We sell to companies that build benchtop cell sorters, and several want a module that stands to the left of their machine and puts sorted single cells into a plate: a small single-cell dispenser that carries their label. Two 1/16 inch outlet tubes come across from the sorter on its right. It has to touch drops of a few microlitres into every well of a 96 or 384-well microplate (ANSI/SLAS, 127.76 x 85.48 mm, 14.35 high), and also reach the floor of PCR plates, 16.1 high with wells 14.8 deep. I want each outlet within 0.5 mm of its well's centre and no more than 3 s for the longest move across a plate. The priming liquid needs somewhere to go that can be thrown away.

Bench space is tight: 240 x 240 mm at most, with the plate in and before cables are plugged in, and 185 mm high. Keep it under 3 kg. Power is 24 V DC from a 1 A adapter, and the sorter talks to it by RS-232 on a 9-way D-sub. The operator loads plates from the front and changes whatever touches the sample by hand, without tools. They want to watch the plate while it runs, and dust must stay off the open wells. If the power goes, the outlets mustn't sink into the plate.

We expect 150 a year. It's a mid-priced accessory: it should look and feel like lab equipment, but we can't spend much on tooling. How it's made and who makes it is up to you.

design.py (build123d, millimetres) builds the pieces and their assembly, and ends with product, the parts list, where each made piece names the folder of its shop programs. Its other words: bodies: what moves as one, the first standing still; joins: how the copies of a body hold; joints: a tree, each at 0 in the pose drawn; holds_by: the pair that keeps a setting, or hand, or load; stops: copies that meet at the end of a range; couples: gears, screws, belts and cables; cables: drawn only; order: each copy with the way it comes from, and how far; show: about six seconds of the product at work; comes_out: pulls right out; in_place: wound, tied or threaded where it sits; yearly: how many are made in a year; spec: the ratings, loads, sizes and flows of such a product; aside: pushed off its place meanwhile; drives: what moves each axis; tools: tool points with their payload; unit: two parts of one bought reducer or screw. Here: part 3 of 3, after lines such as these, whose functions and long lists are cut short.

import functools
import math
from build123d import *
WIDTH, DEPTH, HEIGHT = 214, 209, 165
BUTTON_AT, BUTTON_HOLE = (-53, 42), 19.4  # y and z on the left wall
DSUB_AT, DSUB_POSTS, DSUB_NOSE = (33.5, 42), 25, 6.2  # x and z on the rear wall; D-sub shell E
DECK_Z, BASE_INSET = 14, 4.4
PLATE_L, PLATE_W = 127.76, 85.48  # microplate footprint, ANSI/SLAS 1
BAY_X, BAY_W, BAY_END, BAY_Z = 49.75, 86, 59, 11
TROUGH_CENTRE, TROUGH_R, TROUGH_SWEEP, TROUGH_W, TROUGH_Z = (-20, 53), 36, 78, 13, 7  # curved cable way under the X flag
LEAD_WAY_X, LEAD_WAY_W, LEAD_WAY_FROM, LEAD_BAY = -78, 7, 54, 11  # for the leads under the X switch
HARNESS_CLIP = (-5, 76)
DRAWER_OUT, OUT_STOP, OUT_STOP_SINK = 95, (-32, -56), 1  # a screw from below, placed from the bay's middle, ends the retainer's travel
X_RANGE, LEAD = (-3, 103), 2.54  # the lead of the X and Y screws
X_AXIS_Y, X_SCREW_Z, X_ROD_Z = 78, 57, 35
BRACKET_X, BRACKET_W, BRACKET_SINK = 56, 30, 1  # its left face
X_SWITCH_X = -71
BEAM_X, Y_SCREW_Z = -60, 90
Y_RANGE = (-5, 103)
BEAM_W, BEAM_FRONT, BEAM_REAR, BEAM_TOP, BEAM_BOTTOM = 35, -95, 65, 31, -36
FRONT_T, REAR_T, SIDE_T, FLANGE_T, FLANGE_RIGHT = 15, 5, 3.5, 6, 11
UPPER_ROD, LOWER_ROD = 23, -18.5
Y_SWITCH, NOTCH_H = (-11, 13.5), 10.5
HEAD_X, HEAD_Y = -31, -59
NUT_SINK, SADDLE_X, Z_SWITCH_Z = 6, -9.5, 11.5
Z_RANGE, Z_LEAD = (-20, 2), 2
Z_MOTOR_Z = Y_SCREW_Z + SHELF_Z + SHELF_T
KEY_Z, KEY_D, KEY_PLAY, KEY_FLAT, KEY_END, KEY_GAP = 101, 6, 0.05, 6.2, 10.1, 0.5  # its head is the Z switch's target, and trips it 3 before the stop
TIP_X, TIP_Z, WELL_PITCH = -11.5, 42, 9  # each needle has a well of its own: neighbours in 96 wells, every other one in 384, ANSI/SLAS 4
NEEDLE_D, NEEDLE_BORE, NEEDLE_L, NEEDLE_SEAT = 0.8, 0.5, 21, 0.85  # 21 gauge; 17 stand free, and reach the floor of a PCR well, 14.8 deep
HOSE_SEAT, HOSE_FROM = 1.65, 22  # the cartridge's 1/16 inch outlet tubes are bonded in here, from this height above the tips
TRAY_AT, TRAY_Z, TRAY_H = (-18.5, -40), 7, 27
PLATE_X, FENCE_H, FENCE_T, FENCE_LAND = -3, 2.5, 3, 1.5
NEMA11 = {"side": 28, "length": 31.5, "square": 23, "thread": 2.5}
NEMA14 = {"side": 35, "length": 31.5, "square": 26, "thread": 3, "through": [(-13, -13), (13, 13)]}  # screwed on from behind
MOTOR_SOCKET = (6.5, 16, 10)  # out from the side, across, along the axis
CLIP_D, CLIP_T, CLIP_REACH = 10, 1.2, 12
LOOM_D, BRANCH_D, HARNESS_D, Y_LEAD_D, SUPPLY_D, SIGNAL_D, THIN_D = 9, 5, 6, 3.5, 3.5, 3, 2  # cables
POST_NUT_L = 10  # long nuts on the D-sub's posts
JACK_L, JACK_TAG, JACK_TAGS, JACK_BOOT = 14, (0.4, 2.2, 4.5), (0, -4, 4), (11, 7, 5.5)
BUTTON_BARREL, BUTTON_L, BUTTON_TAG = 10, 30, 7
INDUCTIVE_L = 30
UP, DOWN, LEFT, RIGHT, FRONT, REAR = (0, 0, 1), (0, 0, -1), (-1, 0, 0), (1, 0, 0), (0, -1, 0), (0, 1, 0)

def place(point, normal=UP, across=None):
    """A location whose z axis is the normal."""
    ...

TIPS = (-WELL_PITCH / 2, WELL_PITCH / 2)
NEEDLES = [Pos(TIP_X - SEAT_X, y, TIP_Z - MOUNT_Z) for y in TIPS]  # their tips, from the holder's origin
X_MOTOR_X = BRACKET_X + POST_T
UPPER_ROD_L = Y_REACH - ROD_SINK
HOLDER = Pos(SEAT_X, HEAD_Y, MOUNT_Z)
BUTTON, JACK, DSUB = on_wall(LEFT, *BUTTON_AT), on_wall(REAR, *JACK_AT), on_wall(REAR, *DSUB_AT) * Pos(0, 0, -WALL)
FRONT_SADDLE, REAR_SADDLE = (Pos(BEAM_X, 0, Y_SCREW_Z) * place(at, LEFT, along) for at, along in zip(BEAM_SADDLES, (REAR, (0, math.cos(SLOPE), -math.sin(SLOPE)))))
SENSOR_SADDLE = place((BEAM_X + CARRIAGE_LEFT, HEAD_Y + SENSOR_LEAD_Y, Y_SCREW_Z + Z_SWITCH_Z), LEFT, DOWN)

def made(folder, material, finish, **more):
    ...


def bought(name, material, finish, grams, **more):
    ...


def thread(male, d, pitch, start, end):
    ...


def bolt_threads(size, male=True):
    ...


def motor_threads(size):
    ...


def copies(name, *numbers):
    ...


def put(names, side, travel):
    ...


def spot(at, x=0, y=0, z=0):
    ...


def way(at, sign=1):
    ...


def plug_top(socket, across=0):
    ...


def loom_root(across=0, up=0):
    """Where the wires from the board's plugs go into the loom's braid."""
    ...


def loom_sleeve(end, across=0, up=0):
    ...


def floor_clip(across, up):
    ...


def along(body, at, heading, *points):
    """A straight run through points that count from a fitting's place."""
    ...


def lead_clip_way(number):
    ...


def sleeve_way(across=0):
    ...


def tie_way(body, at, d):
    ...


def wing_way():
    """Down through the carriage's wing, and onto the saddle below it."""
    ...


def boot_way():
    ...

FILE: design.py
def trough_way(off, d, *angles):
    """On the trough's floor, off its middle line."""
    return [point for angle in angles for point in along("frame", Pos(*TROUGH_CENTRE, TROUGH_Z) * Rot(0, 0, angle), FRONT, (TROUGH_R + off, 0, d / 2))]


def cable(d, *points):
    return {"d": d, "finish": "black rubber", "through": list(points)}


def wells(row, pair):
    """The X and Y that put the tips over two neighbouring wells of a 96-well plate; A1 and A2 are (0, 0)."""
    return {"x": BAY_X + PLATE_X + WELL_PITCH * (row - 3.5) - TIP_X, "y": round(BAY_END - FENCE_T - PLATE_L / 2 + 2 * WELL_PITCH * (pair - 2.5) - HEAD_Y, 2)}


ALUMINIUM, GREY, BLACK, STEEL = "aluminium 6061-T6", "#9b9c98 anodised aluminium", "#1b1b1d plastic", "stainless steel"
X_DRIVE = "NEMA 11 stepper with lead screw 5 x 2.54, 162 long, journal 3 x 6, and nut, 0.5 A, 0.06 N m"
Y_DRIVE = "NEMA 14 stepper with lead screw 5 x 2.54, 160 long, journal 3 x 6, and nut, two through holes, 0.5 A, 0.1 N m"
Z_DRIVE = "NEMA 11 stepper with lead screw 5 x 2, 37 long, and nut, 0.5 A, 0.06 N m"
PUSH_BUTTON = "panel push button 19 mm, latching, flush, 5 A, lit 24 V"
BARREL_JACK = "DC barrel socket, panel 5.5 x 2.1, M12, 24 V 1 A, with shrunk boot"
SERIAL_PORT = "D-sub connector, 9-way female, solder cups, with shrunk boot"
END_BEARING = "ball bearing MR93ZZ 3 x 9 x 4"
BODIES = {
    "frame": ["Base plate-1"],
    "beam": ["Y beam-1", "Front link-1", "Rear leg-1", *copies("Link screw", 2), *copies("Leg screw", 2), *copies("Ball bush", 2), *copies("Floating bush", 2), "X nut-1", *copies("Nut screw", 3),
             "Upper rod-1", "Lower rod-1", *copies("Rod washer", 2), *copies("Rod screw", 2), *copies("Bumper", 3, 4), "Y motor-1", "Y motor bolts-1",
             *copies("Y motor screw", 2), "Bearing outer ring-2", "Optical switch-2", *copies("Switch screw", 3, 4),
             *copies("Small saddle", 2), *copies("Saddle screw", 2), "Switch lead tie-1", "Lead boot-1", "Motor lead tie-1"],
    "carriage": ["Carriage-1", *copies("Flanged bush", 2), "Floating bush-3", "Y nut-1", *copies("Nut screw", 4, 6), "Guide tube-1", "O-ring-1", "Z motor-1", "Z motor bolts-1",
                 *copies("Motor screw", 5, 8), "Inductive switch-1", "Switch nut-1", "Tie saddle-1", "Saddle screw-3", "Cable tie-1", "Sleeve-1",
                 "Small saddle-3", "Saddle screw-4", "Sensor lead tie-1"],
    "head": ["Quill-1", "Z nut-1", "Key pin-1", *copies("Head dowel", 3), "Z slide-1", "Quill screw-1", "Head block-1", *copies("Block screw", 2),
             *copies("Magnet", 4), "Tip holder-1", *copies("Needle", 2)],
    "x rotor": ["X screw-1", "Bearing inner ring-1"],
    "y rotor": ["Y screw-1", "Bearing inner ring-2"],
    "z rotor": ["Z screw-1"],
    "tray": ["Waste tray-1"],
    "retainer": ["Plate retainer-1", *copies("Bay magnet", 3, 4)],
    "button": ["Button cap-1"],
}
GANTRY_ASIDE = {name: [55, 0, 0] for body in ("beam", "carriage", "head", "y rotor", "z rotor") for name in BODIES[body]
                if name.rpartition("-")[0] not in ("Tip holder", "Needle") and name not in copies("Magnet", 3, 4)}  # run clear of the shell's fittings

# Ends of the cables, and their ways through the two clips
LOOM_ROOT = place((-87, -43.2, 52.8), (0, -1, 1))
FLOOR_LOOP = (HARNESS_CLIP[0], HARNESS_CLIP[1] + CLIP_REACH, DECK_Z + CLIP_T + CLIP_D / 2)
X_SOCKET = (X_MOTOR_X + NEMA11["length"] - MOTOR_SOCKET[2], X_AXIS_Y + NEMA11["side"] / 2 + MOTOR_SOCKET[0] / 2, X_SCREW_Z)
Y_SOCKET = (BEAM_X - NEMA14["side"] / 2 - MOTOR_SOCKET[0] / 2, BEAM_REAR + NEMA14["length"] - MOTOR_SOCKET[2], Y_SCREW_Z)

Z_SOCKET = (HEAD_X - NEMA11["side"] / 2 - MOTOR_SOCKET[0] / 2, HEAD_Y, Z_MOTOR_Z + NEMA11["length"] - MOTOR_SOCKET[2])

product = {
    "name": "Single-cell plate dispenser",
    "yearly": 150,
    "pieces": {
        "Base plate": made("base_plate", ALUMINIUM, GREY),
        "Shell": made("shell", "ABS", "#f1f0ea plastic"),
        "Dome": made("dome", "acrylic", "clear"),
        "Badge": made("badge", "stainless steel 304", "#8a8480 paint"),
        "Nameplate": made("nameplate", "stainless steel 304", STEEL),
        "Waste tray": made("waste_tray", "PS", "#f4f3ec plastic"),
        "Plate retainer": made("plate_retainer", "PA12", BLACK),
        "Motor bracket": made("motor_bracket", ALUMINIUM, GREY),
        "Tail post": made("tail_post", ALUMINIUM, GREY),
        "Front post": made("front_post", ALUMINIUM, GREY),
        "Left post": made("left_post", ALUMINIUM, GREY),
        "Cable cover": made("cable_cover", "stainless steel 304", STEEL),
        "Y beam": made("y_beam", ALUMINIUM, GREY),
        "Front link": made("front_link", ALUMINIUM, GREY),
        "Rear leg": made("rear_leg", ALUMINIUM, GREY),
        "Floating bush": made("floating_bush", "acetal (POM)", BLACK),
        "Carriage": made("carriage", ALUMINIUM, GREY),
        "Guide tube": made("guide_tube", "acetal (POM)", BLACK),
        "Quill": made("quill", ALUMINIUM, GREY),
        "Key pin": made("key_pin", "stainless steel 430", STEEL),  # ferritic, for the inductive switch's full range
        "Z slide": made("z_slide", ALUMINIUM, GREY),
        "Head block": made("head_block", ALUMINIUM, GREY),
        "Tip holder": made("tip_holder", "PC", "white plastic"),
        "Needle": made("needle", "stainless steel 316", STEEL),
        "Control board": made("control_board", "FR4", "#14233c plastic"),  # its solder mask
        "X motor": bought(X_DRIVE, "laminated steel", "black paint", 88, threads=motor_threads(NEMA11)),
        "X motor bolts": bought(X_DRIVE, "steel", "zinc steel", 4.3, threads=bolt_threads(NEMA11)),
        "X screw": bought(X_DRIVE, "stainless steel 303", STEEL, 41),
        "X nut": bought(X_DRIVE, "acetal (POM)", BLACK, 2),
        "Y motor": bought(Y_DRIVE, "laminated steel", "black paint", 145, threads=motor_threads(NEMA14)),
        "Y motor bolts": bought(Y_DRIVE, "steel", "zinc steel", 3, threads=bolt_threads(NEMA14)),
        "Y screw": bought(Y_DRIVE, "stainless steel 303", STEEL, 56),
        "Y nut": bought(Y_DRIVE, "acetal (POM)", BLACK, 2),
        "Z motor": bought(Z_DRIVE, "laminated steel", "black paint", 88, threads=motor_threads(NEMA11)),
        "Z motor bolts": bought(Z_DRIVE, "steel", "zinc steel", 4.3, threads=bolt_threads(NEMA11)),
        "Z screw": bought(Z_DRIVE, "stainless steel 303", STEEL, 26),
        "Z nut": bought(Z_DRIVE, "acetal (POM)", BLACK, 1, threads=[thread(True, 8, 1, [0, 0, 0], [0, 0, -7])]),
        "Rear rod": bought("hardened ground shaft 6 h6 x 161, black chrome", "hardened shaft steel", "blackened steel", 36),
        "Front rod": bought("hardened ground shaft 6 h6 x 200, black chrome", "hardened shaft steel", "blackened steel", 44),
        "Upper rod": bought("hardened ground shaft 6 h6 x 157, both ends tapped M3, black chrome", "hardened shaft steel", "blackened steel", 34,
                            threads=[thread(False, 3, 0.5, [0, 0, 0], [0, 0, 9]), thread(False, 3, 0.5, [0, 0, UPPER_ROD_L], [0, 0, UPPER_ROD_L - 9])]),
        "Lower rod": bought("hardened ground shaft 6 h6 x 159.5, black chrome", "hardened shaft steel", "blackened steel", 35),
        "Ball bush": bought("linear ball bearing LM6UU, 6 x 12 x 19, sealed", "bearing steel", "ground steel", 8),
        "Flanged bush": bought("flanged plain bush 6 x 8 x 8, flange 12, plastic", "acetal (POM)", BLACK, 0.35),
        "Bearing outer ring": bought(END_BEARING, "bearing steel", "ground steel", 0.8),
        "Bearing inner ring": bought(END_BEARING, "bearing steel", "ground steel", 0.3),
        "Bumper": bought("rubber washer 6.5 x 12 x 2, self-adhesive", "rubber", "black rubber", 0.2),
        "Optical switch": bought("slotted optical switch, 3.2 gap, two ears, four leads, LED 1.2 V 10 mA", "PC", BLACK, 2),
        "Inductive switch": bought("inductive proximity switch M5 x 0.5 x 30, range 1.5, NPN, 24 V 10 mA", "stainless steel 303", STEEL, 4, threads=[thread(True, 5, 0.5, [0, 0, 0], [0, 0, -INDUCTIVE_L])]),
        "Switch nut": {"bought": "ISO4035 M5x0.5"},
        "Button body": bought(PUSH_BUTTON, "stainless steel 304", STEEL, 14, threads=[thread(True, 19, 1, [0, 0, 0], [0, 0, -BUTTON_BARREL])]),
        "Button block": bought(PUSH_BUTTON, "PBT-GF30", BLACK, 7),
        "Button light ring": bought(PUSH_BUTTON, "PC", "#25e0a0 plastic", 0.2),
        "Button cap": bought(PUSH_BUTTON, "stainless steel 304", STEEL, 3),
        "Button nut": bought(PUSH_BUTTON, "nickel brass", "nickel", 4, threads=[thread(False, 19, 1, [0, 0, 0], [0, 0, 3])]),
        "Jack body": bought(BARREL_JACK, "PA6-GF30", BLACK, 2, threads=[thread(True, 12, 1, [0, 0, 0], [0, 0, -JACK_L])]),
        "Jack contacts": bought(BARREL_JACK, "brass", "nickel", 0.4),
        "Jack boot": bought(BARREL_JACK, "LDPE", "black rubber", 0.4),
        "Jack nut": bought(BARREL_JACK, "brass", "nickel", 2.07, threads=[thread(False, 12, 1, [0, 0, -2], [0, 0, -6.3])]),
        "D-sub": bought(SERIAL_PORT, "steel", "nickel", 6),
        "D-sub boot": bought(SERIAL_PORT, "LDPE", "black rubber", 1),
        "Jack post": bought("D-sub jack post M3 x 12, head 3 high", "brass", "brass", 1, threads=[thread(True, 3, 0.5, [0, 0, 0], [0, 0, -12])]),
        "Supply socket": bought("JST XH connector, 2-way, 3 A", "PA6", "white plastic", 0.3),
        "Supply plug": bought("JST XH connector, 2-way, 3 A", "PA6", "white plastic", 0.2),
        "Serial socket": bought("JST XH connector, 3-way, 3 A", "PA6", "white plastic", 0.4),
        "Serial plug": bought("JST XH connector, 3-way, 3 A", "PA6", "white plastic", 0.3),
        "Power socket": bought("JST XH connector, 4-way, 3 A", "PA6", "white plastic", 0.5),
        "Power plug": bought("JST XH connector, 4-way, 3 A", "PA6", "white plastic", 0.4),
        "Signal socket": bought("JST PH connector, 4-way, 2 A", "PA6", "white plastic", 0.3),
        "Signal plug": bought("JST PH connector, 4-way, 2 A", "PA6", "white plastic", 0.2),
        "P-clip": bought("nylon P-clip 10 mm, 9 wide, M3, black", "PA6", BLACK, 0.8),
        "Tie saddle": bought("cable tie saddle, screw mount M3", "PA6", BLACK, 0.5),
        "Small saddle": bought("cable tie saddle, 13 long, screw mount M3", "PA6", BLACK, 0.4),
        **dict.fromkeys(("Cable tie", "Switch lead tie", "Motor lead tie", "Sensor lead tie"), bought("cable tie 2.5 x 100, nylon, 80 N", "PA6", BLACK, 0.2, flexible=True)),
        "Sleeve": bought("heat-shrink sleeve 12 to 4, adhesive lined, 17.5 long", "LDPE", "black rubber", 0.4),
        "Loom sleeve": bought("elastomer heat-shrink sleeve 16 to 8, adhesive lined, 14 long", "rubber CR", "black rubber", 0.4),
        "Lead boot": bought("heat-shrink sleeve 6 to 2, adhesive lined, 24 long", "LDPE", "black rubber", 0.2),
        "O-ring": {"bought": "ORING 15x1.5"},
        "Lead clip": bought("self-adhesive cable clip 10 x 10, for 3.5 mm cable", "PA6", BLACK, 0.2),
        "Foot": {"bought": "FOOT 16x5"},
        "Magnet": {"bought": "MAGNET 4x2"},
        "Bay magnet": bought("block magnet 10 x 3 x 2, N35, nickel plated", "neodymium", "nickel", 0.45),
        "Insert": {"bought": "INSERT M3x4"},
        "Post dowel": {"bought": "ISO2338 2x8"},
        "Head dowel": {"bought": "ISO2338 2x6"},
        "Rod washer": bought("large washer ISO7093 M3, 9 x 0.8", "stainless steel 304", STEEL, 0.35),
        "Nut": bought("hexagon spacer nut M3 x 10, 4.75 across flats", "brass", "nickel", 1.1, threads=[thread(False, 3, 0.5, [0, 0, 0], [0, 0, POST_NUT_L])]),
        "Lock nut": {"bought": "ISO10511 M3"},
        **{name: {"bought": size, "finish": STEEL} for name, size in {
            "Shell screw": "ISO4762 M3x10", "Post screw": "ISO4762 M3x12", "Leg screw": "ISO4762 M3x25", "Block screw": "ISO4762 M2.5x8",
            "Link screw": "ISO10642 M3x10", "Set screw": "ISO4026 M3x4", "Motor screw": "ISO7380 M2.5x8", "Nut screw": "ISO7380 M2.5x8",
            "Y motor screw": "ISO7380 M3x35", "Switch screw": "ISO7380 M3x8", "Rod screw": "ISO7380 M3x8", "Clip screw": "ISO7380 M3x8", "Stop screw": "ISO7380 M3x8",
            "Board screw": "ISO7380 M3x6", "Cover screw": "ISO7380 M3x6", "Saddle screw": "ISO7380 M3x6", "Quill screw": "ISO7380 M3x10", "Hump screw": "ISO7380 M3x10"}.items()},
    },
    "bodies": BODIES,
    # Threads in metal on the gantry, the set screws, the stop screw and the Z nut are set with thread locker, which the joins leave out
    "joins": [
        ["Dome-1", "Shell-1", "rests"], ["Badge-1", "Shell-1", "glue"], ["Nameplate-1", "Shell-1", "glue"],
        *[[name, "Base plate-1", "glue"] for name in copies("Foot", 4)],
        *[[name, "Shell-1", "press"] for name in copies("Insert", 4)],  # knurled, and melted in
        *[[name, "Base plate-1", "press"] for name in copies("Post dowel", 4)],  # all dowels are a light fit, with retaining compound
        *[[name, "Front link-1", "press"] for name in copies("Floating bush", 2)],
        *[[name, "Rear leg-1", "glue"] for name in copies("Ball bush", 2)],  # retaining compound
        *[[name, "Carriage-1", "press"] for name in ("Floating bush-3", *copies("Flanged bush", 2))],  # bought bushes come oversize for an H7 seat
        ["Bearing outer ring-1", "Tail post-1", "glue"], ["Bearing outer ring-2", "Y beam-1", "glue"],  # retaining compound
        ["Bearing inner ring-1", "X screw-1", "press"], ["Bearing inner ring-2", "Y screw-1", "press"],  # push fits, free to creep along the journals
        ["Bumper-1", "Tail post-1", "glue"], ["Bumper-2", "Motor bracket-1", "glue"], ["Bumper-3", "Y beam-1", "glue"], ["Bumper-4", "Y beam-1", "glue"],
        ["Key pin-1", "Quill-1", "press"], ["Head dowel-1", "Quill-1", "press"], ["Head dowel-2", "Z slide-1", "press"], ["Head dowel-3", "Z slide-1", "press"],
        ["Magnet-1", "Z slide-1", "glue"], ["Magnet-2", "Z slide-1", "glue"], ["Magnet-3", "Tip holder-1", "glue"], ["Magnet-4", "Tip holder-1", "glue"],
        ["Magnet-1", "Magnet-3", "magnet"], ["Magnet-2", "Magnet-4", "magnet"],
        *[[name, "Base plate-1", "glue"] for name in copies("Bay magnet", 2)], *[[name, "Plate retainer-1", "glue"] for name in copies("Bay magnet", 3, 4)],
        *[[name, "Tip holder-1", "glue"] for name in copies("Needle", 2)],
        *[[name, "Control board-1", "solder"] for name in ("Supply socket-1", "Serial socket-1", *copies("Power socket", 4), *copies("Signal socket", 3))],
        ["Button light ring-1", "Button body-1", "press"], ["Button block-1", "Button body-1", "crimp"],  # the button comes as one unit
        ["Cable tie-1", "Tie saddle-1", "tie"], ["Cable tie-1", "Sleeve-1", "tie"], ["Switch lead tie-1", "Small saddle-1", "tie"], ["Motor lead tie-1", "Small saddle-2", "tie"],
        ["Switch lead tie-1", "Lead boot-1", "tie"], ["Sensor lead tie-1", "Small saddle-3", "tie"], ["Loom sleeve-1", "P-clip-2", "clamp"],
        ["Lead clip-1", "Base plate-1", "glue"], ["Lead clip-2", "Shell-1", "glue"], ["Lead clip-3", "Shell-1", "glue"],
    ],
    "joints": [
        {"name": "x", "type": "slide", "on": "frame", "moves": "beam", "at": [BEAM_X, X_AXIS_Y, X_ROD_Z], "axis": RIGHT, "range": X_RANGE},
        {"name": "y", "type": "slide", "on": "beam", "moves": "carriage", "at": [BEAM_X, HEAD_Y, Y_SCREW_Z + UPPER_ROD], "axis": REAR, "range": Y_RANGE},
        {"name": "z", "type": "slide", "on": "carriage", "moves": "head", "at": [HEAD_X, HEAD_Y, KEY_Z], "axis": UP, "range": Z_RANGE,
         "holds_by": ["Z screw-1", "Z nut-1"]},  # friction in the nut and the motor's detent hold the head without current
        {"name": "x rotor", "type": "hinge", "on": "frame", "moves": "x rotor", "at": [X_MOTOR_X, X_AXIS_Y, X_SCREW_Z], "axis": RIGHT},
        {"name": "y rotor", "type": "hinge", "on": "beam", "moves": "y rotor", "at": [BEAM_X, BEAM_REAR, Y_SCREW_Z], "axis": REAR},
        {"name": "z rotor", "type": "hinge", "on": "carriage", "moves": "z rotor", "at": [HEAD_X, HEAD_Y, Z_MOTOR_Z], "axis": UP},
        {"name": "tray", "type": "slide", "on": "frame", "moves": "tray", "at": [*TRAY_AT, TRAY_Z], "axis": FRONT, "range": [0, 110], "comes_out": True},
        {"name": "retainer", "type": "slide", "on": "frame", "moves": "retainer", "at": [BAY_X, 0, BAY_Z], "axis": FRONT, "range": [0, DRAWER_OUT]},  # the bay magnets keep it home
        {"name": "button", "type": "slide", "on": "frame", "moves": "button", "at": spot(BUTTON), "axis": way(BUTTON, -1), "range": [0, 2.5]},
    ],
    "stops": [
        {"joint": "x", "at": X_RANGE[0], "between": ["Ball bush-1", "Bumper-1"]}, {"joint": "x", "at": X_RANGE[1], "between": ["Rear leg-1", "Bumper-2"]},
        {"joint": "y", "at": Y_RANGE[0], "between": ["Flanged bush-1", "Bumper-3"]}, {"joint": "y", "at": Y_RANGE[1], "between": ["Flanged bush-2", "Bumper-4"]},
        {"joint": "z", "at": Z_RANGE[0], "between": ["Key pin-1", "Guide tube-1"]}, {"joint": "z", "at": Z_RANGE[1], "between": ["Key pin-1", "Guide tube-1"]},
        {"joint": "retainer", "at": 0, "between": ["Plate retainer-1", "Base plate-1"]}, {"joint": "retainer", "at": DRAWER_OUT, "between": ["Plate retainer-1", "Stop screw-1"]},
    ],
    "couples": [
        {"follows": "x rotor", "drive": "x", "ratio": -360 / LEAD, "between": ["X screw-1", "X nut-1"], "unit": True},
        {"follows": "y rotor", "drive": "y", "ratio": -360 / LEAD, "between": ["Y screw-1", "Y nut-1"], "unit": True},
        {"follows": "z rotor", "drive": "z", "ratio": -360 / Z_LEAD, "between": ["Z screw-1", "Z nut-1"], "unit": True},
    ],
    # Thrust: a third of the holding torque while running, through a screw of 40% efficiency; the Z driver's current is limited.
    "drives": [
        {"joint": "x", "by": ["X motor-1", "X screw-1"], "rated": 20, "peak": 40, "speed": 40},
        {"joint": "y", "by": ["Y motor-1", "Y screw-1"], "rated": 30, "peak": 60, "speed": 40},
        {"joint": "z", "by": ["Z motor-1", "Z screw-1"], "rated": 5, "peak": 20, "speed": 30},
    ],
    "tools": [{"on": "Needle-1", "at": [TIP_X, HEAD_Y + TIPS[0], TIP_Z], "payload_kg": 0.02}],
    # Rails: +24V from the mains adapter's plug (1 A) by J1, through fuse F1, diode D1 and the latching button on J2, which cuts the drives
    #        and lights its ring (10 mA); +5V from converter U1 (0.5 A) for controller U2, line driver U6 and the optical switches.
    # X motor: driver U3, J4. Y motor: driver U4, J5. Z motor: driver U5, J6. Each takes 0.5 A a phase, 0.15 A from the rail; drivers and plugs bear 2 A.
    # Home switches, to inputs of U2: X optical by J7, Y optical by J8, each LED through 390 ohm (10 mA); Z inductive (on +24V) by J9. RS-232 from the sorter: J3 to U6.
    # Each cable is a sheathed bundle. The wires of J5, J6, J8 and J9 rise in one braided loom, whose sleeve the hump's clip grips. Behind it the loom parts into three branches,
    # each in a room of its own: the Y motor's hangs below, the carriage's (Z motor and Z switch) arches above, and the Y switch's runs forward between them.
    # Each branch is tied at its moving end, and is long enough for the whole travel. All leave the clip toward the rear, where there is room to keep them apart
    "cables": [
        cable(SUPPLY_D, plug_top("J1"), ["frame", [-75, 47, 34], [-1, 0.2, 0.1]], ["frame", [-88, 55, 23], [-0.1, 0.7, -1]], *lead_clip_way(0), ["frame", [-88, 86, 18], [0, 1, 0.3]],
              *lead_clip_way(1), *lead_clip_way(2), ["frame", [-16, 96, 45], [0, -0.2, -1]], ["frame", [-34, 90, 24], [-1, -0.2, -0.2]],
              ["frame", spot(JACK, JACK_BOOT[0] / 2 - 1, 0, -JACK_L - JACK_BOOT[2] / 2), LEFT]),
        cable(SIGNAL_D, plug_top("J2"), ["frame", [-65, -81, 36], [0.75, 0.2, 0.6]], ["frame", [-53, -66, BUTTON_AT[1]], REAR], ["frame", spot(BUTTON, z=-BUTTON_L - BUTTON_TAG), LEFT]),
        cable(SIGNAL_D, plug_top("J3"), ["frame", [-70, 39, 37], [1, -0.3, 0.6]], ["frame", [-55, 49, 27], [-0.7, 0.8, -1]], *trough_way(4.5, SIGNAL_D, 155, 130, 112),
              *floor_clip(2.2, 2.3), ["frame", [20, 91, 24], [1, 0.1, 0.3]], ["frame", spot(DSUB, 0, 5, -7), [0.3, 0, 1]]),
        cable(HARNESS_D, plug_top("J4"), ["frame", [-69, 23, 43], [1, 0.2, 0.1]], ["frame", [-52, 45, 25], [-0.5, 1, -1]], *trough_way(-2, HARNESS_D, 142, 126),
              *floor_clip(-1.2, -1.2), ["frame", [29, 93, 20], [1, 0.3, 0.3]], ["frame", [BRACKET_X, 96.5, 37], [0.6, 0, 0.8]], ["frame", X_SOCKET, RIGHT]),
        cable(THIN_D, plug_top("J7"), ["frame", [-84, 41, 28], [0.4, 1, 0.1]], ["frame", [-80, 56, 16], [0.1, 0.8, -1]], ["frame", [LEAD_WAY_X - 1, 69, TROUGH_Z + 1.2], REAR],
              ["frame", [X_SWITCH_X, X_AXIS_Y + 1, DECK_Z], [0.5, 0.2, 1]]),
        cable(SIGNAL_D, plug_top("J5"), loom_root(1.8, 1.8)),
        cable(SIGNAL_D, plug_top("J6"), loom_root(1.8, -1.8)),
        cable(THIN_D, plug_top("J8"), ["frame", [-90, -14, 42], [0, -1, 0.2]], loom_root(-1.8, 1.8)),
        cable(THIN_D, plug_top("J9"), ["frame", [-90, -37, 38], [0, 0.2, 1]], loom_root(-1.8, -1.8)),
        cable(LOOM_D, loom_root(), ["frame", [-89, -52, 74], [-0.1, 0, 1]], ["frame", [-91.5, -43.2, 95.2], [-0.1, 0.7, 0.7]], loom_sleeve(-1), loom_sleeve(1)),
        cable(Y_LEAD_D, loom_sleeve(1, 1.4, -2.3), ["frame", [-90, 13, 87], [0, 0.4, -1]], ["frame", [-95, 14, 46], [-0.1, 0.4, -0.9]], ["frame", [-96, 44, 39], [0.1, 0.8, 0.6]],
              *tie_way("beam", REAR_SADDLE, Y_LEAD_D), ["beam", Y_SOCKET, REAR]),
        cable(SIGNAL_D, loom_sleeve(1, 2.2, 2), ["frame", [-87.5, 17, 97.5], REAR], ["frame", [-87, 29, 109.5], UP], ["frame", [-88, 17, 121.5], FRONT],
              ["beam", [-94, -85.4, 118], FRONT], ["beam", [-91.7, -92, 116.4], [0.58, -0.7, -0.4]], *boot_way(), ["beam", [BEAM_X + Y_SWITCH[0] - 2, BEAM_FRONT + FRONT_T, Y_SCREW_Z + Y_SWITCH[1]], REAR]),
        cable(BRANCH_D, loom_sleeve(1, -1.8, 0.5), ["frame", [-96, 23, 95], [0, 1, -0.1]], ["frame", [-94, 39, 100], [0.2, 0.7, 0.7]], ["frame", [-89, 44, 116], [0.3, -0.1, 1]], *sleeve_way()),
        cable(SIGNAL_D, sleeve_way(-1)[1], ["carriage", Z_SOCKET, UP]),  # its wires run on without their braid
        cable(THIN_D, sleeve_way(1.5)[1], ["carriage", [-48, -48.5, 128.5], [0, 1, 0.2]], ["carriage", [-57, -39.5, 131.5], [-1, 0, 0.1]], ["carriage", [-69, -47.5, 127], [-0.4, -0.5, -0.9]],
              *wing_way(), *tie_way("carriage", SENSOR_SADDLE, THIN_D), ["carriage", [-72, -52, 84], [0, -0.7, -0.7]], ["carriage", [-74.5, -62.5, 82.5], [-0.4, -0.8, 0.5]],
              ["carriage", [-79, -65, 93], [-0.2, 0.4, 0.7]], ["carriage", [-76.5, -60, 100], [0.8, 0.4, 0.6]],
              ["carriage", [HEAD_X - KEY_END - KEY_GAP - INDUCTIVE_L, HEAD_Y, Y_SCREW_Z + Z_SWITCH_Z], RIGHT]),
    ],
    # No lead joins shell and base while the shell comes down: those of jack and button are plugged in afterwards, through the open top,
    # and the D-sub and the hump clip stay with their cables on the base until the shell is on. Service goes the other way round.
    "order": [
        {"put": ["Base plate-1"]},
        put(copies("Foot", 4), DOWN, 10),
        put([*copies("Post dowel", 4), *copies("Bay magnet", 2), "Lead clip-1"], UP, 10),
        put("Optical switch-1", UP, 20),
        put(copies("Switch screw", 2), UP, 20),
        {"group": "board", "steps": [
            {"put": ["Control board-1"]},
            put(["Supply socket-1", "Serial socket-1", *copies("Power socket", 4), *copies("Signal socket", 3)], UP, 15)]},
        put("@board", UP, 20),
        put(copies("Board screw", 6), UP, 20),
        put(["Serial plug-1", "Power plug-2", "Signal plug-1"], UP, 15),
        put(["Cable cover-1", "P-clip-1"], UP, 20),
        put([*copies("Cover screw", 2), "Clip screw-1"], UP, 20),
        {"group": "x drive", "steps": [
            {"put": ["Motor bracket-1"]},
            put(["X motor-1", "X motor bolts-1", "X screw-1"], RIGHT, 170),
            put([*copies("Motor screw", 4), "Bumper-2"], LEFT, 15),
            put("Rear rod-1", LEFT, 15),
            put("Set screw-2", FRONT, 15)]},
        {"group": "front rail", "steps": [{"put": ["Front post-1"]}, put("Front rod-1", LEFT, 15), put("Set screw-4", UP, 15)]},
        put("@x drive", UP, 20),
        put("@front rail", UP, 20),
        put(copies("Post screw", 3), DOWN, 20),
        {"group": "quill", "steps": [
            {"put": ["Quill-1"]},
            put("Z nut-1", UP, 15),
            put("Head dowel-1", DOWN, 10),
            put("Guide tube-1", UP, 60),
            put("Key pin-1", LEFT, 10)]},
        {"group": "carriage", "steps": [
            {"put": ["Carriage-1"]},
            put(["Flanged bush-1", "Floating bush-3", "Y nut-1"], FRONT, 25),
            put("Flanged bush-2", REAR, 15),
            put(copies("Nut screw", 4, 6), FRONT, 20),
            put("@quill", UP, 70),
            put("O-ring-1", UP, 10),
            put(["Z motor-1", "Z motor bolts-1", "Z screw-1"], UP, 45),
            put(copies("Motor screw", 5, 8), DOWN, 65),
            put("Inductive switch-1", LEFT, 40),
            put("Switch nut-1", LEFT, 15),
            put("Small saddle-3", LEFT, 15),
            put("Saddle screw-4", LEFT, 15),
            put("Tie saddle-1", UP, 40),
            put("Saddle screw-3", UP, 40),
            {"group": "slide", "steps": [
                {"put": ["Z slide-1"]},
                put([*copies("Head dowel", 2, 3), *copies("Magnet", 2)], RIGHT, 10)]},
            put("@slide", DOWN, 35),
            put("Quill screw-1", DOWN, 20),
            put("Head block-1", RIGHT, 15),
            put(copies("Block screw", 2), RIGHT, 15)]},
        {"group": "gantry", "steps": [
            {"put": ["Y beam-1"]},
            put("Optical switch-2", RIGHT, 40),
            put(copies("Switch screw", 3, 4), REAR, 15),
            put(copies("Bumper", 3, 4), UP, 20),
            put("@carriage", RIGHT, 50),
            put(["Upper rod-1", "Lower rod-1"], REAR, 170),
            put("Rod washer-1", FRONT, 10),
            put("Rod screw-1", FRONT, 15),
            put("Rod washer-2", REAR, 10),
            put("Rod screw-2", REAR, 15),
            put(["Y motor-1", "Y motor bolts-1", "Y screw-1"], REAR, 170),
            put(copies("Y motor screw", 2), REAR, 40),
            put(["Bearing outer ring-2", "Bearing inner ring-2"], FRONT, 10),
            put(copies("Small saddle", 2), LEFT, 20),
            put(copies("Saddle screw", 2), LEFT, 20),
            {"group": "link", "steps": [{"put": ["Front link-1"]}, put("Floating bush-1", LEFT, 15), put("Floating bush-2", RIGHT, 15)]},
            put("@link", FRONT, 20),
            put(copies("Link screw", 2), FRONT, 15),
            {"group": "leg", "steps": [
                {"put": ["Rear leg-1"]},
                put(["Ball bush-2", "X nut-1"], LEFT, 45),
                put("Ball bush-1", LEFT, 25),
                put(copies("Nut screw", 3), LEFT, 30)]},
            put("@leg", REAR, 55),
            put(copies("Leg screw", 2), REAR, 45)]},
        put("@gantry", LEFT, 100),
        {"group": "tail", "steps": [{"put": ["Tail post-1"]}, put("Bumper-1", RIGHT, 10)]},
        put("@tail", LEFT, 15),
        put(["Bearing outer ring-1", "Bearing inner ring-1"], LEFT, 10),
        put("Set screw-1", FRONT, 15),
        put("Left post-1", LEFT, 15),
        put("Set screw-3", UP, 15),
        put(copies("Post screw", 4, 6), DOWN, 20),
        put([*copies("Power plug", 3, 4), *copies("Signal plug", 2, 3)], UP, 15),
        put("Sleeve-1", UP, 15),
        put("Lead boot-1", LEFT, 15),
        {"put": ["Cable tie-1", "Switch lead tie-1", "Motor lead tie-1", "Sensor lead tie-1"], "in_place": "tied"},
        {"group": "shell", "steps": [
            {"put": ["Shell-1"]},
            put(copies("Insert", 4), DOWN, 15),
            put("Badge-1", FRONT, 5),
            put("Nameplate-1", LEFT, 5),
            put(["Button body-1", "Button block-1", "Button light ring-1", "Button cap-1"], way(BUTTON), 45),
            put("Button nut-1", way(BUTTON, -1), 40),
            put(["Jack body-1", "Jack contacts-1", "Jack boot-1"], way(JACK), 25),
            put("Jack nut-1", way(JACK, -1), 20),
            put(copies("Lead clip", 2, 3), FRONT, 10)]},
        {**put("@shell", UP, 160), "aside": GANTRY_ASIDE},
        put(copies("Shell screw", 4), DOWN, 15),
        {**put(["Supply plug-1", "Power plug-1"], UP, 70), "aside": GANTRY_ASIDE},
        {"put": ["D-sub-1", "D-sub boot-1"], "path": [[0, -DSUB_NOSE - 1, 0], [0, 0, 50]]},
        put(copies("Jack post", 2), way(DSUB), 20),
        put(copies("Nut", 2), way(DSUB, -1), 15),
        {"group": "loom", "steps": [{"put": ["Loom sleeve-1"]}, put("P-clip-2", FRONT, 15)]},
        put("@loom", UP, 20),
        put("Hump screw-1", LEFT, 15),
        {**put("Lock nut-1", RIGHT, 10), "aside": GANTRY_ASIDE},
        {"group": "tubing set", "steps": [
            {"put": ["Tip holder-1"]},
            put(copies("Magnet", 3, 4), LEFT, 10),
            put(copies("Needle", 2), DOWN, 10)]},
        put("Waste tray-1", FRONT, 145),
        {"group": "retainer", "steps": [{"put": ["Plate retainer-1"]}, put(copies("Bay magnet", 3, 4), REAR, 5)]},
        put("@retainer", FRONT, 170),
        put("Stop screw-1", DOWN, 15),
        put("Dome-1", UP, 90),
        {"put": ["@tubing set"], "path": [[20, 0, 0], [0, 60, 0], [110, 0, 0]]},
    ],
    "show": [
        {"move": {"z": -14}, "seconds": 0.5}, {"move": {"z": 0}, "seconds": 0.5},
        {"move": wells(0, 0), "seconds": 0.8},
        {"move": {"z": -15}, "seconds": 0.5}, {"move": {"z": 0}, "seconds": 0.5},
        {"move": wells(7, 5), "seconds": 2.5},
        {"move": {"z": -15}, "seconds": 0.5}, {"move": {"z": 0}, "seconds": 0.5},
        {"move": {"x": 0, "y": 0}, "seconds": 2.5},
    ],
    "spec": {
        "size": [WIDTH, None, HEIGHT], "grams": 2500, "volts": 24, "watts": 24,  # the tray's tab and the rear sockets stand beyond the housing's depth
        "flows": [{"of": "water", "bar": 0.2, "in": spot(HOLDER * at, z=HOSE_FROM + 1), "out": spot(HOLDER * at, z=0.5), "bore": NEEDLE_BORE} for at in NEEDLES],
    },
}
